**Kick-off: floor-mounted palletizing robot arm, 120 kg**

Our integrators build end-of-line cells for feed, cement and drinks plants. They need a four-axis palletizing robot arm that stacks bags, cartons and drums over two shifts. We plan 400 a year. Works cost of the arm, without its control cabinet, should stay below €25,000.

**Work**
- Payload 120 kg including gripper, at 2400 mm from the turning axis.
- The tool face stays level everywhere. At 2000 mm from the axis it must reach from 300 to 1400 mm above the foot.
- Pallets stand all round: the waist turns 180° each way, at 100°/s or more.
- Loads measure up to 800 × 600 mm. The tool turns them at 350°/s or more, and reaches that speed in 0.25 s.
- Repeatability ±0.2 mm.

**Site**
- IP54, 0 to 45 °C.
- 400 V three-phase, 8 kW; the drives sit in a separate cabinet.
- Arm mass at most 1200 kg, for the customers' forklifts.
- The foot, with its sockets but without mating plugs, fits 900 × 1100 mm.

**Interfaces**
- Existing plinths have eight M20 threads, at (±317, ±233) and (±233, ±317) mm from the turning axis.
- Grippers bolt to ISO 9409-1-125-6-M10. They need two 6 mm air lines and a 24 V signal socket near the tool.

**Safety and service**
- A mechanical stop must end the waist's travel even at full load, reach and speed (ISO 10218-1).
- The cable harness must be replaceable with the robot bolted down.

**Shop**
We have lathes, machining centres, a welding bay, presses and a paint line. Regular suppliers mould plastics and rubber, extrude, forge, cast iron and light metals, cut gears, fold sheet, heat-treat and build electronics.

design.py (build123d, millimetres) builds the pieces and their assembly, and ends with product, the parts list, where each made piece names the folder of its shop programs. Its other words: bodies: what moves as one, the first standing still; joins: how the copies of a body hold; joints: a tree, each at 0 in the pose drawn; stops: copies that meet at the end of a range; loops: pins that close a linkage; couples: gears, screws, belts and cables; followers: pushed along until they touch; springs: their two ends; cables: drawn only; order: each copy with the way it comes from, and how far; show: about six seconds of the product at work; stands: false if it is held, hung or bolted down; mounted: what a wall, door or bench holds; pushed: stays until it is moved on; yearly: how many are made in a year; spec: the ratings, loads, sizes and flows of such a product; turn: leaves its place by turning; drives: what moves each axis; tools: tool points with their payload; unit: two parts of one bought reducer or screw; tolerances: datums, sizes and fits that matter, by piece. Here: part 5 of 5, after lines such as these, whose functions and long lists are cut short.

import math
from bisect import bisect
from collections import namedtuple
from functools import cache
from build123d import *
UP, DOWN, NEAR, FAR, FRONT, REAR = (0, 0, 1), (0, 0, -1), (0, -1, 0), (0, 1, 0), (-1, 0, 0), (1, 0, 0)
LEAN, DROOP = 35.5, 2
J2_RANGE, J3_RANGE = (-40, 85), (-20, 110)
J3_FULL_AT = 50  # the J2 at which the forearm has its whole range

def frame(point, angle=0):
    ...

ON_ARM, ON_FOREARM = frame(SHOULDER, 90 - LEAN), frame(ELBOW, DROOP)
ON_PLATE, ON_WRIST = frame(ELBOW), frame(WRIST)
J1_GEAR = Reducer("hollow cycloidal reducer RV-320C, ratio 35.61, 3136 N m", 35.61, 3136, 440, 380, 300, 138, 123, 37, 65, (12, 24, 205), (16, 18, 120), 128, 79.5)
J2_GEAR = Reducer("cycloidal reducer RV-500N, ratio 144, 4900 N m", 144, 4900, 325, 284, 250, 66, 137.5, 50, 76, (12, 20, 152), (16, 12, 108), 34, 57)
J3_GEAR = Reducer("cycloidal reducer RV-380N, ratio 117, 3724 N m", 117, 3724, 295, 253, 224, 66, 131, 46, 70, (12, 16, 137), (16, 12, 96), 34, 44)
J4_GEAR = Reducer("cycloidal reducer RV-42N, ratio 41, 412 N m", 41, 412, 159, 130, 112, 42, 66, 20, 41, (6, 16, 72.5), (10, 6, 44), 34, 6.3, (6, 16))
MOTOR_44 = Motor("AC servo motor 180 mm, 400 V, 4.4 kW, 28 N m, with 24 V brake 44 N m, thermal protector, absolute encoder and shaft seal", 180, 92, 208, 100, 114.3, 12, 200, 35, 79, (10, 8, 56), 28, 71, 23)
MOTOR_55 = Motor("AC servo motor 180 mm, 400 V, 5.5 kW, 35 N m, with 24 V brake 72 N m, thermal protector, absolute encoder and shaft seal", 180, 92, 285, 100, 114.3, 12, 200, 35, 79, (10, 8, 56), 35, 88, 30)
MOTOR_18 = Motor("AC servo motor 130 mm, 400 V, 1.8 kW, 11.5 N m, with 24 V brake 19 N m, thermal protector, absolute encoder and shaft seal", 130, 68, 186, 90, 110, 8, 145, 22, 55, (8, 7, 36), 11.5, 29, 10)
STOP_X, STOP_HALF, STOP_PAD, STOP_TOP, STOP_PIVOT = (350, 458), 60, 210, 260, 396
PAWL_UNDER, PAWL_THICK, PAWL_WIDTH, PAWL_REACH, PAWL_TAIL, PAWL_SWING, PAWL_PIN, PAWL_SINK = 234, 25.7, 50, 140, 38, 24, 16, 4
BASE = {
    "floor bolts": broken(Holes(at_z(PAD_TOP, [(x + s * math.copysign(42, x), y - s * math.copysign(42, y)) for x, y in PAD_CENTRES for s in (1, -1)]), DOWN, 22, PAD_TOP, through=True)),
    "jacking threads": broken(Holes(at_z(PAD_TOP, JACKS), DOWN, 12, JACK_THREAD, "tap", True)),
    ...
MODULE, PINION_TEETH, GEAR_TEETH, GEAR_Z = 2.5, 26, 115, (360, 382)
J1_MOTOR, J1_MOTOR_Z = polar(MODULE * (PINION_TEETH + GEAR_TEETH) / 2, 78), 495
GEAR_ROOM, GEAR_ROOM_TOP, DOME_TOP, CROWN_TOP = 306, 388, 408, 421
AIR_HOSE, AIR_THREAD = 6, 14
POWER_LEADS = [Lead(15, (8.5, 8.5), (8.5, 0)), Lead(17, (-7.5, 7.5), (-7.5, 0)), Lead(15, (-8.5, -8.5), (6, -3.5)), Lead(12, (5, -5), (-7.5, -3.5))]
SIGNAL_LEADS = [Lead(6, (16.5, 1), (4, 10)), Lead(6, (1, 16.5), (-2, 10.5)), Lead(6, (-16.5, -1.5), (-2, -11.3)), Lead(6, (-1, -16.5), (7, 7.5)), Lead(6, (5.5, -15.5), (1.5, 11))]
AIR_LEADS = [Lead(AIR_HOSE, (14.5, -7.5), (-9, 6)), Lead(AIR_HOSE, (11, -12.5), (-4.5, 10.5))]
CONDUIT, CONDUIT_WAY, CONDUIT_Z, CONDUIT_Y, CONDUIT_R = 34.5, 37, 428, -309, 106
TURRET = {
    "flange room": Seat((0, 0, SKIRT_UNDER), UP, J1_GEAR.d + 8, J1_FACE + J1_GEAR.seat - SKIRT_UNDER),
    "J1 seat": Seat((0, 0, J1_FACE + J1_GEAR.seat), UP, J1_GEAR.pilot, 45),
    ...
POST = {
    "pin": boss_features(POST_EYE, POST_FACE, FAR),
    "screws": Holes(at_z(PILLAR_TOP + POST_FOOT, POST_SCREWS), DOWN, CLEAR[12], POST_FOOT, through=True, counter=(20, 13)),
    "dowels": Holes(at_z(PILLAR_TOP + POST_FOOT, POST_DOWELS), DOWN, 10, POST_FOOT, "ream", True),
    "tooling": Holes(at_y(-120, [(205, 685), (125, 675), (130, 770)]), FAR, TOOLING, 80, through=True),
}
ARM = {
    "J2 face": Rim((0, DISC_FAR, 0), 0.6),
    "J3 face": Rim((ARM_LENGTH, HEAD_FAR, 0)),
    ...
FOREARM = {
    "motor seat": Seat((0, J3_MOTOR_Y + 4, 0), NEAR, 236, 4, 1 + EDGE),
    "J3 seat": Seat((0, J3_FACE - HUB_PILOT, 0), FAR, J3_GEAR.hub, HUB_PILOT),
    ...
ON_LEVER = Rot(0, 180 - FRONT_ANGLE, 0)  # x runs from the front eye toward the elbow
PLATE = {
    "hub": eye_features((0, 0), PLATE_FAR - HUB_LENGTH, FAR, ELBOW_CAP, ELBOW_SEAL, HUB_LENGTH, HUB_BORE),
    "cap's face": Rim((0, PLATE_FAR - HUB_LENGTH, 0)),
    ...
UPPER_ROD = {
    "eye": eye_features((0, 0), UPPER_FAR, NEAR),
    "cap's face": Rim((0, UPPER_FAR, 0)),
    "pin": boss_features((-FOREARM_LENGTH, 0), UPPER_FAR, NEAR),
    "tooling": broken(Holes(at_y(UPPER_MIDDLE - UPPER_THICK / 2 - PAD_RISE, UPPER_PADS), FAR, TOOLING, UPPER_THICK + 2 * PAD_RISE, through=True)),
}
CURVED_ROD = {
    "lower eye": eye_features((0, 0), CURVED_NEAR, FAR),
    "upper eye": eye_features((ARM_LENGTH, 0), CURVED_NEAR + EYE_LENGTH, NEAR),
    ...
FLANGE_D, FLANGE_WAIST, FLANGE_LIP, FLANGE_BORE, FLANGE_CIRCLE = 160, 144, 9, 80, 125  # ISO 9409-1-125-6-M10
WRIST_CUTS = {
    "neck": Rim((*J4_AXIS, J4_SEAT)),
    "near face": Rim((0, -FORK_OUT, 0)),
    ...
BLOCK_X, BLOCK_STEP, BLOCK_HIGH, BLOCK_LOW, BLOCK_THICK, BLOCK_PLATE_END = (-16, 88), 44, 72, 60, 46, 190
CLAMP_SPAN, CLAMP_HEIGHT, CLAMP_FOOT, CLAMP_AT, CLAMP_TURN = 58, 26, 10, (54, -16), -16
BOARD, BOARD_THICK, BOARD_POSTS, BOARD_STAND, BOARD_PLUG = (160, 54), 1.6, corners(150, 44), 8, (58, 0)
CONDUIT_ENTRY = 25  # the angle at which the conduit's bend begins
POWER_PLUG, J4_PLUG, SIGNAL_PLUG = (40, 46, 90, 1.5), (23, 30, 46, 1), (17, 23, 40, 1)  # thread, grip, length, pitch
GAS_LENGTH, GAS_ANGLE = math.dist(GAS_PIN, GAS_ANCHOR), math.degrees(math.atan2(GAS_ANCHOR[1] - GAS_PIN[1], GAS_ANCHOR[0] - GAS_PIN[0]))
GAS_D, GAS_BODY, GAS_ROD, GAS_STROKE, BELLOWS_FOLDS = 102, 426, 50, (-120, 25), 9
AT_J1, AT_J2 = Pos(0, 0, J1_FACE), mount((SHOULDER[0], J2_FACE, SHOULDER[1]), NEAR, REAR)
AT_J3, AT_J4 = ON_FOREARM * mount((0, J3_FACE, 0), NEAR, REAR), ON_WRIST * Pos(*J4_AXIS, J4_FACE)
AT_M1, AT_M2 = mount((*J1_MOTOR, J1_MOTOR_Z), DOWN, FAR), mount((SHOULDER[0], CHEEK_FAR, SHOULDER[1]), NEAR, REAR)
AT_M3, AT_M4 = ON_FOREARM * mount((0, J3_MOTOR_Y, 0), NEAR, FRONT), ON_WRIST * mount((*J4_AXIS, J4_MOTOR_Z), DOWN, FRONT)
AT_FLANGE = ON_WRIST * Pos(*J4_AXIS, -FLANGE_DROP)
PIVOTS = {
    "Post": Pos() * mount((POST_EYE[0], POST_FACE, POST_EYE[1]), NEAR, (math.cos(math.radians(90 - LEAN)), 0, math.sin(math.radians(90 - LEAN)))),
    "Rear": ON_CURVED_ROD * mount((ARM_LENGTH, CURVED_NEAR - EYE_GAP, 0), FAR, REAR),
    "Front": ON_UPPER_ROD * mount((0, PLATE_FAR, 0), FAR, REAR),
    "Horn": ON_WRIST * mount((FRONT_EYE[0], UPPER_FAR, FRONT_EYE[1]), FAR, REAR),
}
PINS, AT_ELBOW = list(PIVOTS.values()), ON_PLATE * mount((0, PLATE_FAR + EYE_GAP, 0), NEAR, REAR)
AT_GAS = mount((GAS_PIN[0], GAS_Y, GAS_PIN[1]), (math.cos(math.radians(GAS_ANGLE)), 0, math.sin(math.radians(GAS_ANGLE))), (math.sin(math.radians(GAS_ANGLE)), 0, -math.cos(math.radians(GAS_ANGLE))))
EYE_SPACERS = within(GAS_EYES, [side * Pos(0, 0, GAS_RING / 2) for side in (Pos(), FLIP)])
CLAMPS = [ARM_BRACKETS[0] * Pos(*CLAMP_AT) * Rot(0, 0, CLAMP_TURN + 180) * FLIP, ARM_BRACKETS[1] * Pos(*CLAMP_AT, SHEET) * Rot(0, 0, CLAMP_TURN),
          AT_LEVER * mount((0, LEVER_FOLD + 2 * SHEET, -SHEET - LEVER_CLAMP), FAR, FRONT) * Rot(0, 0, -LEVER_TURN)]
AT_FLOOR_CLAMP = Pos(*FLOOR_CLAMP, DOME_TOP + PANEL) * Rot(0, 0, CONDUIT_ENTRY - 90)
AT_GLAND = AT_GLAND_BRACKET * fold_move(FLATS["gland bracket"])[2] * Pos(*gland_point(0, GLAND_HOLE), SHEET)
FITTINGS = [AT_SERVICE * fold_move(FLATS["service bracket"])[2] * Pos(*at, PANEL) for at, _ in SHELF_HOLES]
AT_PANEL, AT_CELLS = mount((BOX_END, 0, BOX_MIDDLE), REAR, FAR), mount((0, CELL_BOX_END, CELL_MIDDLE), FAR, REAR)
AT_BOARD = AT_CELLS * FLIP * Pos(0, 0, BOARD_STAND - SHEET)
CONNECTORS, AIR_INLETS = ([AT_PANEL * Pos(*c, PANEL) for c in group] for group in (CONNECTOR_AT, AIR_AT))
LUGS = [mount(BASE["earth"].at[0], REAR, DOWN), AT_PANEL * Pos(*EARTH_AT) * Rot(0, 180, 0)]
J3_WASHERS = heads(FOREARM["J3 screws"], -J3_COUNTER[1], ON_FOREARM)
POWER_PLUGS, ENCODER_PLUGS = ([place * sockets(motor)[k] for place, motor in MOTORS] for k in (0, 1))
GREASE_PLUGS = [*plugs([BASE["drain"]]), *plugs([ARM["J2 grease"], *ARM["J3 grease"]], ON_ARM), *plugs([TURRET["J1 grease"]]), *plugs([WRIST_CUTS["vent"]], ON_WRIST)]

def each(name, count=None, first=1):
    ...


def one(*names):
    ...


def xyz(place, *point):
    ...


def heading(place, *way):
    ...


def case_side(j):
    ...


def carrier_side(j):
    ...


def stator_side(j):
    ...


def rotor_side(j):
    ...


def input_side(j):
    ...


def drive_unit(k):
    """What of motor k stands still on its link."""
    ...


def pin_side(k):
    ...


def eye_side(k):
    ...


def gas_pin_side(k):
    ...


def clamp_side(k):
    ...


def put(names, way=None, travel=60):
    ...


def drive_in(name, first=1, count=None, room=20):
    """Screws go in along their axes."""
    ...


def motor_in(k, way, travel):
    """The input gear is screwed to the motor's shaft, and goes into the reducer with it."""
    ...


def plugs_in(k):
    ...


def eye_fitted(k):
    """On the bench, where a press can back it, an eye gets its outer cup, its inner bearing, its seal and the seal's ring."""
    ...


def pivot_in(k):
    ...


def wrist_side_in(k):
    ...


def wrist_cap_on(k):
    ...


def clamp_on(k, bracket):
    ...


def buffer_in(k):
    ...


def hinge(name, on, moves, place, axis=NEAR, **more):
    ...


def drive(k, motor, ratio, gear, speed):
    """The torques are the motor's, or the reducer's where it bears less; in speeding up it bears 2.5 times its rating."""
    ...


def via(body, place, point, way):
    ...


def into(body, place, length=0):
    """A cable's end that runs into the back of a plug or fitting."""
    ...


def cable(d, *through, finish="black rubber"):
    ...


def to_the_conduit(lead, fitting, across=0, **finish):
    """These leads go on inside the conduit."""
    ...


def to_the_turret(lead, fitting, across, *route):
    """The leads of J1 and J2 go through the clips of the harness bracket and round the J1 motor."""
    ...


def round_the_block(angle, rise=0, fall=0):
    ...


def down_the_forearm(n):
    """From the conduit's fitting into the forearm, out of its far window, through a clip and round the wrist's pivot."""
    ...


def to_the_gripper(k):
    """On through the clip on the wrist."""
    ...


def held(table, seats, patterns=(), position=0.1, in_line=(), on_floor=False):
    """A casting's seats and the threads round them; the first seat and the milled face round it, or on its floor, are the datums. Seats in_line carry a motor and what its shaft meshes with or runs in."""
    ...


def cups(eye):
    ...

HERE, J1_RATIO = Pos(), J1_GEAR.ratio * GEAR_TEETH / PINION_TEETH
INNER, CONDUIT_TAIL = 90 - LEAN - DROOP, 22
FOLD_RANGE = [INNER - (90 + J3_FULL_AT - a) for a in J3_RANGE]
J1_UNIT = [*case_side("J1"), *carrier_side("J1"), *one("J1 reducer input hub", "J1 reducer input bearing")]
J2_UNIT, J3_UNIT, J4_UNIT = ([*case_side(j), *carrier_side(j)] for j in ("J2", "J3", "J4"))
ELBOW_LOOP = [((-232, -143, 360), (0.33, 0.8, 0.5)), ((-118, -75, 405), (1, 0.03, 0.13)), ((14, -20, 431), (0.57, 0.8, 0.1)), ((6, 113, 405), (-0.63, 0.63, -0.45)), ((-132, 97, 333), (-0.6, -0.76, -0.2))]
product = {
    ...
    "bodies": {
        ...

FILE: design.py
        "turret": [*one("Turret", "Post", "Dog", "Striker pin", "Gear bearing outer", "Pinion bearing outer", "Tube seal", "Conduit block", "Conduit plate", "Conduit grommet", "Harness bracket", "Cable sleeve", "Sealing insert"), *case_side("J1"), *carrier_side("J2"),
                   *drive_unit(1), *drive_unit(2), *pin_side(1), *gas_pin_side(2), "Grease plug-6", *each("Reducer dowel", 2, 2), *each("Stop dowel", 2, 4), "Conduit clamp-4", *each("Clamp nut", 2, 7),
                   *[c for n in ("Post dowel", "Buffer", "Buffer screw", "Clamp stud", "Lead clip", "Lead clip nut") for c in each(n, 2)],
                   *[c for n in ("J1 case", "J2 carrier", "Post", "Dog", "Nose", "Sleeve", "Block", "Conduit plate thread lock", "Harness bracket thread lock", "Lead clip") for c in each(f"{n} screw")]],
        "J1 centre gear": [*one("Centre gear", "J1 reducer input hub", "Gear bearing inner"), *each("Centre gear thread lock screw")],
        "J1 rotor": [*rotor_side("J1"), *one("Pinion", "Pinion bearing inner", "Pinion washer", "J1 input thread lock screw")],
        "J2 rotor": [*rotor_side("J2"), *input_side("J2")],
        "lower arm": [*one("Lower arm", "Elbow stub", "Elbow spacer", "Elbow shim", "Elbow washer", "Elbow end thread lock screw", "Arm cover"), *case_side("J2"), *case_side("J3"), *each("Elbow bearing cone", 2), *gas_pin_side(1),
                      *each("Buffer", 2, 3), *each("Buffer screw", 2, 3), *each("Grease plug", 4, 2), *each("Tooling plug", 2), *each("Reducer dowel", 2, 4), *each("Arm bracket", 2), *clamp_side(1), *clamp_side(2),
                      *[c for n in ("J2 case", "J3 case", "Stub", "Arm bracket thread lock", "Arm cover") for c in each(f"{n} screw")]],
        "forearm": [*one("Forearm", "Wrist shaft", "Wrist washer", "Gland bracket", "Conduit fitting", "Conduit nut", "Cable clip", "Clip screw"), *carrier_side("J3"), *drive_unit(3), *each("J3 carrier screw"), *each("Wrist spacer", 2), *each("Wrist bearing cone", 2),
                    *each("Gland bracket thread lock screw"), *each("Wrist end thread lock screw"), *each("J3 carrier washer", len(J3_WASHERS)), "Reducer dowel-6"],
        "J3 rotor": [*rotor_side("J3"), *input_side("J3")],
        "triangular plate": [*one("Triangular plate", "Elbow seal", "Elbow cap", "Lever bracket"), *each("Elbow bearing cup", 2), *each("Elbow cap screw"), *pin_side(2), *pin_side(3), *each("Lever bracket thread lock screw"), *clamp_side(3)],
        "curved rod": ["Curved rod-1", *eye_side(1), *eye_side(2)],
        "upper rod": ["Upper rod-1", *eye_side(3), *pin_side(4)],
        "wrist": [*one("Wrist housing", "Service bracket", "Gripper socket", "Socket nut", "Zero block", "J4 dowel"), *each("Zero block screw"), "Grease plug-7", "Buffer-5", "Buffer screw-5", "Cable clip-2", "Clip screw-2", *case_side("J4"), *drive_unit(4), *eye_side(4), *each("J4 case screw"), *each("Wrist cap screw"), *each("Service bracket thread lock screw"),
                  *[c for n in ("Wrist seal", "Wrist bearing cup", "Wrist shim", "Wrist cap", "Air fitting", "Air fitting nut") for c in each(n, 2)]],
        "J4 rotor": [*rotor_side("J4"), *input_side("J4")],
        "flange": [*one("Tool flange", "Flange grease plug", "Zero plate"), "J4 dowel-2", *carrier_side("J4"), *each("Flange screw"), *each("Zero plate screw")],
        "gas cylinder": one("Gas spring cylinder"),
        "gas rod": one("Gas spring rod", "Gas spring bellows"),
    },
    "joins": [
        ["Cable tube-1", "Base-1", "press"], ["Trunk grommet-1", "Cable tube-1", "press"], ["Sealing insert-1", "Cable sleeve-1", "press"], ["Drain plug-1", "Bottom cover-1", "press"],
        ["Conduit grommet-1", "Conduit block-1", "press"], ["Tube seal-1", "Turret-1", "press"], ["Elbow seal-1", "Triangular plate-1", "press"],
        *[[f"Post dowel-{k}", "Turret-1", "press"] for k in (1, 2)],
        *[[f"Reducer dowel-{k}", f"{link}-1", "press"] for k, link in enumerate(("Base", "Turret", "Turret", "Lower arm", "Lower arm", "Forearm"), 1)],
        *[[f"J4 dowel-{k}", f"{link}-1", "press"] for k, link in enumerate(("Wrist housing", "Tool flange"), 1)],
        *[[f"Stop dowel-{k}", f"{link}-1", "press"] for k in range(1, 6) for link in (("Base", "Stop block") if k < 4 else ("Turret", "Dog"))],
        *[[f"Wrist seal-{k}", "Wrist housing-1", "press"] for k in (1, 2)],
        *[[ring, f"{link}-1", "press"] for k, link in enumerate(("Curved rod", "Curved rod", "Upper rod", "Wrist housing"), 1) for ring in (f"Rod seal-{k}", *each("Rod bearing cup", 2, 2 * k - 1))],
        # Standoffs and studs are clinched: their heads sink into the sheet, which flows into a groove under them. They are drawn plain
        *[[f"Standoff-{k}", "Battery cover-1", "press"] for k in (1, 2, 3, 4)], ["Earth stud-1", "Connector plate-1", "press"], *[[f"Clamp stud-{k}", "Harness bracket-1", "press"] for k in (1, 2)],
        ["Pinion bearing inner-1", "Pinion-1", "press"], ["Gear bearing inner-1", "Centre gear-1", "press"], *[[f"Elbow bearing cup-{k}", "Triangular plate-1", "press"] for k in (1, 2)],
        ["Bottom seal-1", "Base-1", "glue"],
    ],
    "joints": [
        hinge("J1", "base", "turret", AT_J1, UP, range=[-180, 180]),
        hinge("J2", "turret", "lower arm", AT_J2, range=[LEAN + a for a in J2_RANGE], after={"J3": INNER - 68}),
        hinge("J3", "lower arm", "forearm", AT_J3, range=FOLD_RANGE, after={"J2": LEAN + J3_FULL_AT}),
        hinge("wrist pivot", "forearm", "wrist", ON_WRIST),
        hinge("J4", "wrist", "flange", AT_J4, UP, range=[-360, 360]),
        hinge("elbow pivot", "lower arm", "triangular plate", AT_ELBOW),
        hinge("post pivot", "turret", "curved rod", PIVOTS["Post"]),
        hinge("front pivot", "triangular plate", "upper rod", PIVOTS["Front"]),
        hinge("gas spring pivot", "lower arm", "gas cylinder", AT_GAS),
        {"name": "gas spring stroke", "type": "slide", "on": "gas cylinder", "moves": "gas rod", "at": xyz(AT_GAS, 0, 0, GAS_BODY), "axis": heading(AT_GAS), "range": list(GAS_STROKE)},
        hinge("J1 centre gear", "turret", "J1 centre gear", Pos(0, 0, GEAR_ROOM_TOP), UP),
        hinge("J1 rotor", "turret", "J1 rotor", AT_M1, UP),
        hinge("J2 rotor", "lower arm", "J2 rotor", AT_M2),  # it runs in its motor on the turret, 143 turns to one of J2; counted from the arm they are 144
        hinge("J3 rotor", "forearm", "J3 rotor", AT_M3),
        hinge("J4 rotor", "wrist", "J4 rotor", AT_M4, UP),
        hinge("stop pawl", "base", "stop pawl", Pos(STOP_PIVOT, 0, PAWL_UNDER), UP, range=[-PAWL_SWING, PAWL_SWING]),
    ],
    "loops": [
        {"between": ["curved rod", "triangular plate"], "at": xyz(PIVOTS["Rear"]), "axis": list(NEAR)},
        {"between": ["upper rod", "wrist"], "at": xyz(PIVOTS["Horn"]), "axis": list(NEAR)},
        {"between": ["gas rod", "turret"], "at": xyz(AT_GAS, 0, 0, GAS_LENGTH), "axis": list(NEAR)},
    ],
    "couples": [
        {"follows": "J1 centre gear", "drive": "J1", "ratio": -J1_GEAR.ratio, "between": one("J1 reducer input hub", "J1 reducer crankshaft"), "unit": True},
        {"follows": "J1 rotor", "drive": "J1 centre gear", "ratio": -GEAR_TEETH / PINION_TEETH, "between": one("Pinion", "Centre gear")},
        {"follows": "J2 rotor", "drive": "J2", "ratio": -J2_GEAR.ratio, "between": one("J2 reducer input gear", "J2 reducer crankshaft"), "unit": True},
        {"follows": "J3 rotor", "drive": "J3", "ratio": J3_GEAR.ratio - 1, "between": one("J3 reducer input gear", "J3 reducer crankshaft"), "unit": True},
        {"follows": "J4 rotor", "drive": "J4", "ratio": J4_GEAR.ratio, "between": one("J4 reducer input gear", "J4 reducer crankshaft"), "unit": True},
    ],
    "followers": [{"joint": "stop pawl", "between": one("Stop pawl", "Striker pin"), "pushed": True}],
    "stops": [{"joint": "stop pawl", "at": s * PAWL_SWING, "between": one("Stop pawl", "Stop block")} for s in (-1, 1)],
    "springs": [{"copy": "Gas spring bellows-1", "from": ["gas cylinder", xyz(AT_GAS, 0, 0, GAS_BODY)], "to": ["gas rod", xyz(AT_GAS, 0, 0, GAS_LENGTH - 52)]}],
    "drives": [drive(1, MOTOR_44, J1_RATIO, J1_GEAR, 114), drive(2, MOTOR_55, J2_GEAR.ratio - 1, J2_GEAR, 120), drive(3, MOTOR_44, J3_GEAR.ratio - 1, J3_GEAR, 149), drive(4, MOTOR_18, J4_GEAR.ratio, J4_GEAR, 390)],
    "tools": [{"on": "Tool flange-1", "at": xyz(AT_FLANGE), "payload_kg": 120}],

    # Rails, from the controller's cabinet, which holds their fuses and overload cut-outs and is left out:
    #   400 V three-phase from four servo drives; rated and peak 16 and 41 A for J1 and J3, 21 and 52 A for J2, 7 and 17 A for J4: power connector (70 A, for J4 25 A),
    #     then one lead with earth to each motor's power plug (70 A, for J4 30 A): 4 mm2 for J1 and J3, 6 mm2 for J2 and 1.5 mm2 for J4, insulated for 90 C
    #   24 V, 5 A for the four brakes, one output each: power connector, then a pair in the same leads
    #   5 V, 1 A for the four encoders and winding sensors: signal connector, then a shielded lead to each encoder plug
    #   3.6 V, 0.2 mA for the encoders' turn counts, from the fused cells of the battery board: battery lead to the signal connector's pins
    #   24 V, 2 A and signals for the gripper: signal connector, then a lead through the conduit to the gripper socket. Two hoses take air at 6 bar the same way to the fittings beside it; their valve belongs to the gripper's maker
    #   Earth: from the power connector to a lug on the base and one on its plate. The stop buttons on cabinet and pendant cut all drives on two channels and drop the brakes.
    "cables": [
        to_the_turret(POWER_LEADS[0], CONNECTORS[0], 30, ((140, 330, 445), (-0.35, 1, 0.4)), ((J1_MOTOR[0] + 8, 422, 604), (-0.25, 0.1, 1)), into("turret", POWER_PLUGS[0], POWER_PLUG[2])),
        to_the_turret(POWER_LEADS[1], CONNECTORS[0], -30, ((120, 300, 450), (-0.6, 0.8, 0.4)), ((22, 334, 588), UP), into("turret", POWER_PLUGS[1], POWER_PLUG[2])),
        to_the_turret(SIGNAL_LEADS[0], CONNECTORS[1], 40, ((160, 310, 460), (-0.2, 1, 0.6)), ((76, 336, 675), (-0.3, 0, 1)), into("turret", ENCODER_PLUGS[0], SIGNAL_PLUG[2])),
        to_the_turret(SIGNAL_LEADS[1], CONNECTORS[1], -20, ((110, 310, 426), (-0.8, 0.8, 0.15)), ((-72, 375, 600), (-0.3, 0, 1)), into("turret", ENCODER_PLUGS[1], SIGNAL_PLUG[2])),
        *[to_the_conduit(lead, CONNECTORS[0], across) for lead, across in zip(POWER_LEADS[2:], (0, -48))],
        *[to_the_conduit(lead, CONNECTORS[1], across) for lead, across in zip(SIGNAL_LEADS[2:], (20, -40, 0))],
        *[to_the_conduit(lead, inlet, finish="blue plastic") for lead, inlet in zip(AIR_LEADS, AIR_INLETS)],
        cable(5, via("base", CONNECTORS[0], (48, 9, -18), DOWN), via("base", AT_PANEL, (30, 6, -69), (1, 0.3, -0.25)), via("base", LUGS[0], (62, -26, 10), FAR), via("base", LUGS[0], (24, 0, 3.5), FRONT), finish="yellow plastic"),
        cable(5, via("base", CONNECTORS[0], (48, -9, -18), DOWN), via("base", AT_PANEL, (23, -36, -41), REAR), via("base", AT_PANEL, (41, -36, -22), UP), via("base", LUGS[1], (24, 0, 3.5), FRONT), finish="yellow plastic"),
        cable(4, via("base", AT_BOARD, (*BOARD_PLUG, BOARD_THICK), UP), via("base", HERE, (0, 305, 80), FRONT), via("base", HERE, (-60, 262, 90), NEAR), via("base", HERE, (10, 208, 125), (1, -0.3, 0.2)),
              via("base", HERE, (175, 95, 150), (1, -0.6, 0)), via("base", HERE, (330, 50, 160), REAR), via("base", CONNECTORS[1], (50, 9, -18), UP)),  # with a loop, so that the board comes out with its cover
        # The conduit holds seven leads, which fill 65 % of its bore and lie within 27 of its 29 mm.
        # Its loops are 595, 730 and 895 long, and the ranges of J2 and J3 ask 570, 650 and 885
        cable(CONDUIT, *[via("turret", AT_FLOOR_CLAMP, (x, 0, CLAMP_HEIGHT), REAR) for x in (-CONDUIT_TAIL, 16)], round_the_block(CONDUIT_ENTRY, 7, 0.09), round_the_block(-15, 1.5, 0.05), *map(round_the_block, (-52, -90)),
              via("turret", HERE, (BLOCK_X[0] - 10, CONDUIT_Y, CONDUIT_Z), FRONT), via("turret", HERE, (-166, -357, 492), (-0.65, -0.15, 0.75)),
              via("lower arm", ON_ARM, (45, -337, -7), (0.95, 0.15, 0.2)), via("lower arm", CLAMPS[0], (0, 0, CLAMP_HEIGHT), REAR), via("lower arm", ON_ARM, (454, -303, 42), REAR), via("lower arm", CLAMPS[1], (0, 0, CLAMP_HEIGHT), REAR),
              via("triangular plate", ON_PLATE, (-60, -336, -105), (1, -0.15, 0.75)), via("triangular plate", ON_PLATE, (33, -344, 25), (0.08, 0.04, 1)), via("triangular plate", ON_PLATE, (-46, -299, 172), (-0.75, 0.3, 0.65)),
              via("triangular plate", CLAMPS[2], (0, 0, CLAMP_HEIGHT), REAR), *[via("triangular plate", ON_PLATE, *point) for point in ELBOW_LOOP[:-1]],
              via("forearm", ON_PLATE, *ELBOW_LOOP[-1]), into("forearm", AT_GLAND, 24), finish="black plastic"),
        cable(POWER_LEADS[2].d, via("forearm", AT_GLAND, (-3, 9, -10), DOWN), via("forearm", ON_FOREARM, (-230, 82, 165), (0, 1, -0.05)), via("forearm", ON_FOREARM, (-244, 198, 56), (0, 0.1, -1)), into("forearm", POWER_PLUGS[2], POWER_PLUG[2])),
        cable(SIGNAL_LEADS[2].d, via("forearm", AT_GLAND, (8, 8, -10), DOWN), via("forearm", ON_FOREARM, (-206, 82, 174), (0.1, 1, 0)), via("forearm", ON_FOREARM, (-156, 239, 50), (0.1, 0.2, -1)), into("forearm", ENCODER_PLUGS[2], SIGNAL_PLUG[2])),
        cable(POWER_LEADS[3].d, *down_the_forearm(0), via("wrist", ON_WRIST, (-170, 186, 70), (-1, 0.1, 0.4)), into("wrist", POWER_PLUGS[3], J4_PLUG[2])),
        cable(SIGNAL_LEADS[3].d, *down_the_forearm(1), via("wrist", ON_WRIST, (-140, 128, 110), (-1, -0.3, 0.5)), via("wrist", ON_WRIST, (-270, 74, 141), (-1, -0.4, 0)), via("wrist", ENCODER_PLUGS[3], (8, 0, 30), FRONT)),  # into an angled plug
        cable(SIGNAL_LEADS[4].d, *to_the_gripper(0), via("wrist", ON_WRIST, (-356, 102, -40), (-1, -0.8, 0)), into("wrist", FITTINGS[0], -14)),
        *[cable(AIR_HOSE, *to_the_gripper(k), via("wrist", FITTINGS[k], (27, 0, -45), FRONT), into("wrist", FITTINGS[k], -18), finish="black plastic") for k in (1, 2)],
    ],
    "order": [
        {"group": "centre gear", "steps": [put("Centre gear-1"), put(one("Gear bearing inner", "Gear bearing outer"), UP, 30)]},
        {"group": "J1 drive", "steps": [put(J1_UNIT), put("@centre gear", UP), drive_in("Centre gear thread lock screw")]},
        {"group": "waist", "steps": [
            put("Turret-1"), put(each("Post dowel", 2), UP, 30), put("Reducer dowel-2", DOWN, 70), put("Reducer dowel-3", NEAR, 30), put("@J1 drive", DOWN, 170),
            drive_in("J1 case screw"), put("Striker pin-1", DOWN, 90), put("Dog-1", DOWN), drive_in("Dog screw"), drive_in("Nose screw"), put(each("Stop dowel", 2, 4), DOWN, 70), put("Grease plug-6", UP, 30)]},
        {"group": "foot", "steps": [put("Base-1"), put("Cable tube-1", UP, 50), put("Trunk grommet-1", DOWN), put("Reducer dowel-1", UP, 30), put("@waist", UP, 220), drive_in("J1 carrier screw"),
                                    put("Bottom seal-1", DOWN, 30), put("Bottom cover-1", DOWN, 30), drive_in("Bottom cover screw"), put("Drain plug-1", DOWN, 20)]},
        put("@foot"),
        *[{"put": [name], "path": [[0, 0, 45], [0, -150, 0], [-50, 0, 0], [0, 0, 450]]} for name in one("Tube seal", "Cable sleeve", "Sealing insert")], drive_in("Sleeve screw", room=450),
        put("Grease plug-1", FRONT, 30), put("Stop block-1", UP), drive_in("Stop screw"), put(each("Stop dowel", 3), UP, 80), put("Stop pawl-1", REAR, 220), put("Pawl screw-1", UP),
        {"group": "harness bracket", "steps": [
            put("Harness bracket-1"), put(each("Clamp stud", 2), DOWN, 30), put("Conduit clamp-4", UP, 30), put(each("Clamp nut", 2, 7), UP, 50), put(each("Lead clip", 2), FAR, 30), drive_in("Lead clip screw"),
            put(each("Lead clip nut", 2), FAR, 40)]},
        {"put": ["@harness bracket"], "path": [[0, 0, 26], [-80, 0, 0], [0, -115, 0], [-64, 0, 0], [0, 0, 450]]}, drive_in("Harness bracket thread lock screw", room=450),
        {"group": "pinion", "steps": [put("Pinion-1"), put(one("Pinion bearing inner", "Pinion bearing outer"), UP, 110)]},
        {"group": "J1 motor", "steps": [put([*stator_side("J1"), *rotor_side("J1")]), put("@pinion", DOWN, 90), put("Pinion washer-1", DOWN, 20), drive_in("J1 input thread lock screw")]},
        put("@J1 motor", UP, 360), drive_in("J1 motor screw"), *plugs_in(1), *buffer_in(1), *buffer_in(2),
        put("Post-1", UP), drive_in("Post screw", room=250),
        clamp_on(1, "Arm bracket-1"), clamp_on(2, "Arm bracket-2"), clamp_on(3, "Lever bracket-1"),
        {"group": "lower arm", "steps": [
            put("Lower arm-1"), put(each("Reducer dowel", 2, 4), FAR, 30), put(J2_UNIT, FAR, 80), drive_in("J2 case screw"), put(J3_UNIT, FAR, 80), drive_in("J3 case screw"), put("Elbow stub-1", NEAR, 30), drive_in("Stub screw"),
            put([*each("Grease plug", 2, 2), *each("Tooling plug", 2)], NEAR, 220), *[put(f"Grease plug-{k}", heading(GREASE_PLUGS[k - 1]), 30) for k in (4, 5)],
            put("Arm cover-1", FAR, 30), drive_in("Arm cover screw"), *buffer_in(3), *buffer_in(4), put("@clamp 1", NEAR, 30), put("@clamp 2", NEAR, 30), drive_in("Arm bracket thread lock screw")]},
        {"put": ["@lower arm"], "path": [[0, -100, 0], [-400, 0, 400]]}, drive_in("J2 carrier screw"),
        *motor_in(2, FAR, 400),
        # The gas spring is pinned while it is empty and charged afterwards; its gas is let off before a pin is jacked out.
        {"group": "gas spring", "steps": [put([*one("Gas spring cylinder", "Gas spring rod", "Gas spring bellows"), *each("Gas spring ball", 2)]),
                                          *[put(f"{name}-{k}", heading(place), 20) for k, place in enumerate(EYE_SPACERS, 1) for name in ("Eye spacer", "Eye shim")]]},
        {"put": ["@gas spring"], "turn": {"at": xyz(AT_GAS), "axis": list(NEAR), "angle": 9}, "from": heading(frame((0, 0), GAS_ANGLE + 9), *REAR), "travel": 760},
        put("Gas spring pin-1", NEAR, 170), drive_in("Gas pin screw", 1, 4), put("Gas spring pin-2", FAR, 170), drive_in("Gas pin screw", 5, 4),
        {"group": "forearm", "steps": [put("Forearm-1"), put("Reducer dowel-6", NEAR, 50)]},
        put("@forearm", FAR, 120), put(each("J3 carrier washer", len(J3_WASHERS)), FAR, 130), drive_in("J3 carrier screw"), *motor_in(3, FAR, 300),
        {"group": "plate", "steps": [put("Triangular plate-1"), put("Elbow bearing cup-2", NEAR), put(one("Elbow bearing cup", "Elbow bearing cone"), FAR), put("Elbow seal-1", FAR, 30)]},
        put("@plate", NEAR, 100), put("Elbow spacer-1", NEAR), put("Elbow shim-1", NEAR), put("Elbow bearing cone-2", NEAR),
        put("Elbow washer-1", NEAR, 30), drive_in("Elbow end thread lock screw"), put("Elbow cap-1", NEAR, 40), drive_in("Elbow cap screw"),
        {"group": "curved rod", "steps": [put("Curved rod-1"), *eye_fitted(1), *eye_fitted(2)]},
        put("@curved rod", REAR, 200), *pivot_in(1), *pivot_in(2),
        {"group": "flange", "steps": [put("Tool flange-1"), put("J4 dowel-2", UP, 30), put("Flange grease plug-1", NEAR, 20), put("Zero plate-1", FRONT, 20), drive_in("Zero plate screw")]},
        {"group": "wrist", "steps": [
            put("Wrist housing-1"), *eye_fitted(4), put("Wrist seal-1", NEAR), put("Wrist seal-2", FAR), put("J4 dowel-1", DOWN, 30), put(J4_UNIT, DOWN), drive_in("J4 case screw"), put("Zero block-1", DOWN, 30), drive_in("Zero block screw"),
            put("@flange", DOWN, 30), drive_in("Flange screw"), put("Grease plug-7", FAR, 50), put("Buffer-5", REAR, 160), drive_in("Buffer screw", 5, 1, 100),
            *motor_in(4, UP, 420), put("Service bracket-1", FRONT, 30), drive_in("Service bracket thread lock screw"),
            put(["Gripper socket-1", *each("Air fitting", 2)], UP, 30), put(["Socket nut-1", *each("Air fitting nut", 2)], DOWN, 30)]},
        put("@wrist", FRONT, 160), *wrist_side_in(1), *wrist_side_in(2), put("Wrist shaft-1", NEAR, 220), put("Wrist washer-1", FAR, 30), drive_in("Wrist end thread lock screw"), *wrist_cap_on(1), *wrist_cap_on(2),
        {"group": "upper rod", "steps": [put("Upper rod-1"), *eye_fitted(3)]},
        put("@upper rod", UP, 150), *pivot_in(3), *pivot_in(4),
        put("@clamp 3", heading(ON_LEVER), 100), drive_in("Lever bracket thread lock screw"), put(each("Cable clip", 2), FAR, 30), drive_in("Clip screw", 1, 2),
        {"group": "gland", "steps": [put("Gland bracket-1"), put("Conduit fitting-1", heading(AT_GLAND), 30), put("Conduit nut-1", heading(AT_GLAND, *DOWN), 12)]},
        put("@gland", UP), drive_in("Gland bracket thread lock screw"),
        put("Conduit plate-1", NEAR, 30), drive_in("Conduit plate thread lock screw"), put("Conduit block-1", NEAR), drive_in("Block screw"), put("Conduit grommet-1", FRONT, 30),
        {"group": "holder", "steps": [put("Harness holder-1"), put("Harness clip-1", FAR, 30), drive_in("Harness clip screw"), put("Harness clip nut-1", NEAR, 20)]},
        {"put": ["@holder"], "path": [[20, 0, 0], [0, 30, 0], [240, 0, 0]]}, drive_in("Holder thread lock screw", room=100),
        {"group": "connectors", "steps": [
            put("Connector plate-1"), put("Earth stud-1", REAR, 30), put("Earth lug-2", FRONT, 20), put("Earth nut-1", FRONT, 20), put(one("Power connector", "Signal connector"), REAR, 30), drive_in("Connector screw"),
            put(each("Air fitting", 2, 3), REAR, 30), put(each("Air fitting nut", 2, 3), FRONT, 30)]},
        put("Earth lug-1", REAR, 110), drive_in("Earth screw", room=100), put("Connector gasket-1", REAR, 30), put("@connectors", REAR), drive_in("Connector plate screw"),
        {"group": "batteries", "steps": [put("Battery cover-1"), put(each("Standoff", 4), FAR, 20), put("Battery board-1", NEAR, 30), drive_in("Board screw")]},
        put("Battery gasket-1", FAR, 30), put("@batteries", FAR), drive_in("Battery cover screw"),
    ],
    "show": [
        {"move": {"J1": -35, "J2": 80, "J3": -32}, "seconds": 1.4},
        {"move": {"J2": 35, "J3": -28}, "seconds": 0.8},
        {"move": {"J1": 150, "J4": 180, "J2": 45, "J3": -50}, "seconds": 1.8},
        {"move": {"J2": 92, "J3": -72}, "seconds": 0.9},
        {"move": {"J2": 40, "J3": -40}, "seconds": 0.8},
        {"move": {"J1": 0, "J2": 0, "J3": 0, "J4": 0}, "seconds": 1.6},
    ],
    "tolerances": {
        "Base": held(BASE, ["reducer seat", "tube seat"], ["reducer dowel"]),
        "Turret": held(TURRET, ["J1 seat", "seal seat", "J2 seat", "J2 spigot"], ["J1 screws", "J1 dowel", "J2 dowel"], in_line=["bearing seat", "J1 spigot", "pinion bearing"]),
        "Post": held(POST, POST["pin"][:1]),
        "Lower arm": held(ARM, ["J2 seat", "J3 seat", "stub seat"], ["J2 screws", "J3 screws", "J2 dowel", "J3 dowel"], 0.2),
        "Forearm": held(FOREARM, ["J3 seat", "J3 spigot", "wrist shaft"], ["J3 dowel"], 0.15, on_floor=True),
        "Triangular plate": held(PLATE, [*cups(PLATE["hub"]), PLATE["front pin"][0], PLATE["rear pin"][0]], position=0.07),
        "Curved rod": held(CURVED_ROD, [*cups(CURVED_ROD["lower eye"]), *cups(CURVED_ROD["upper eye"])]),
        "Upper rod": held(UPPER_ROD, [*cups(UPPER_ROD["eye"]), UPPER_ROD["pin"][0]]),
        "Wrist housing": held(WRIST_CUTS, ["J4 seat", WRIST_CUTS["near bearing"][0], WRIST_CUTS["far bearing"][0], *cups(WRIST_CUTS["horn"])], ["J4 screws", "J4 dowel", "near cap", "far cap"], in_line=["J4 spigot"]),
        "together": [["Stop block", "Base"], ["Dog", "Turret"], ["Post", "Turret"]],
    },
    "stands": False,
    "mounted": one("Base"),
    "spec": {"grams": 1_050_000, "volts": 400, "watts": 8000, "ip": 54, "celsius": [0, 45], "mates": [["Tool flange-1", f"PCD {FLANGE_CIRCLE}"]]},
}
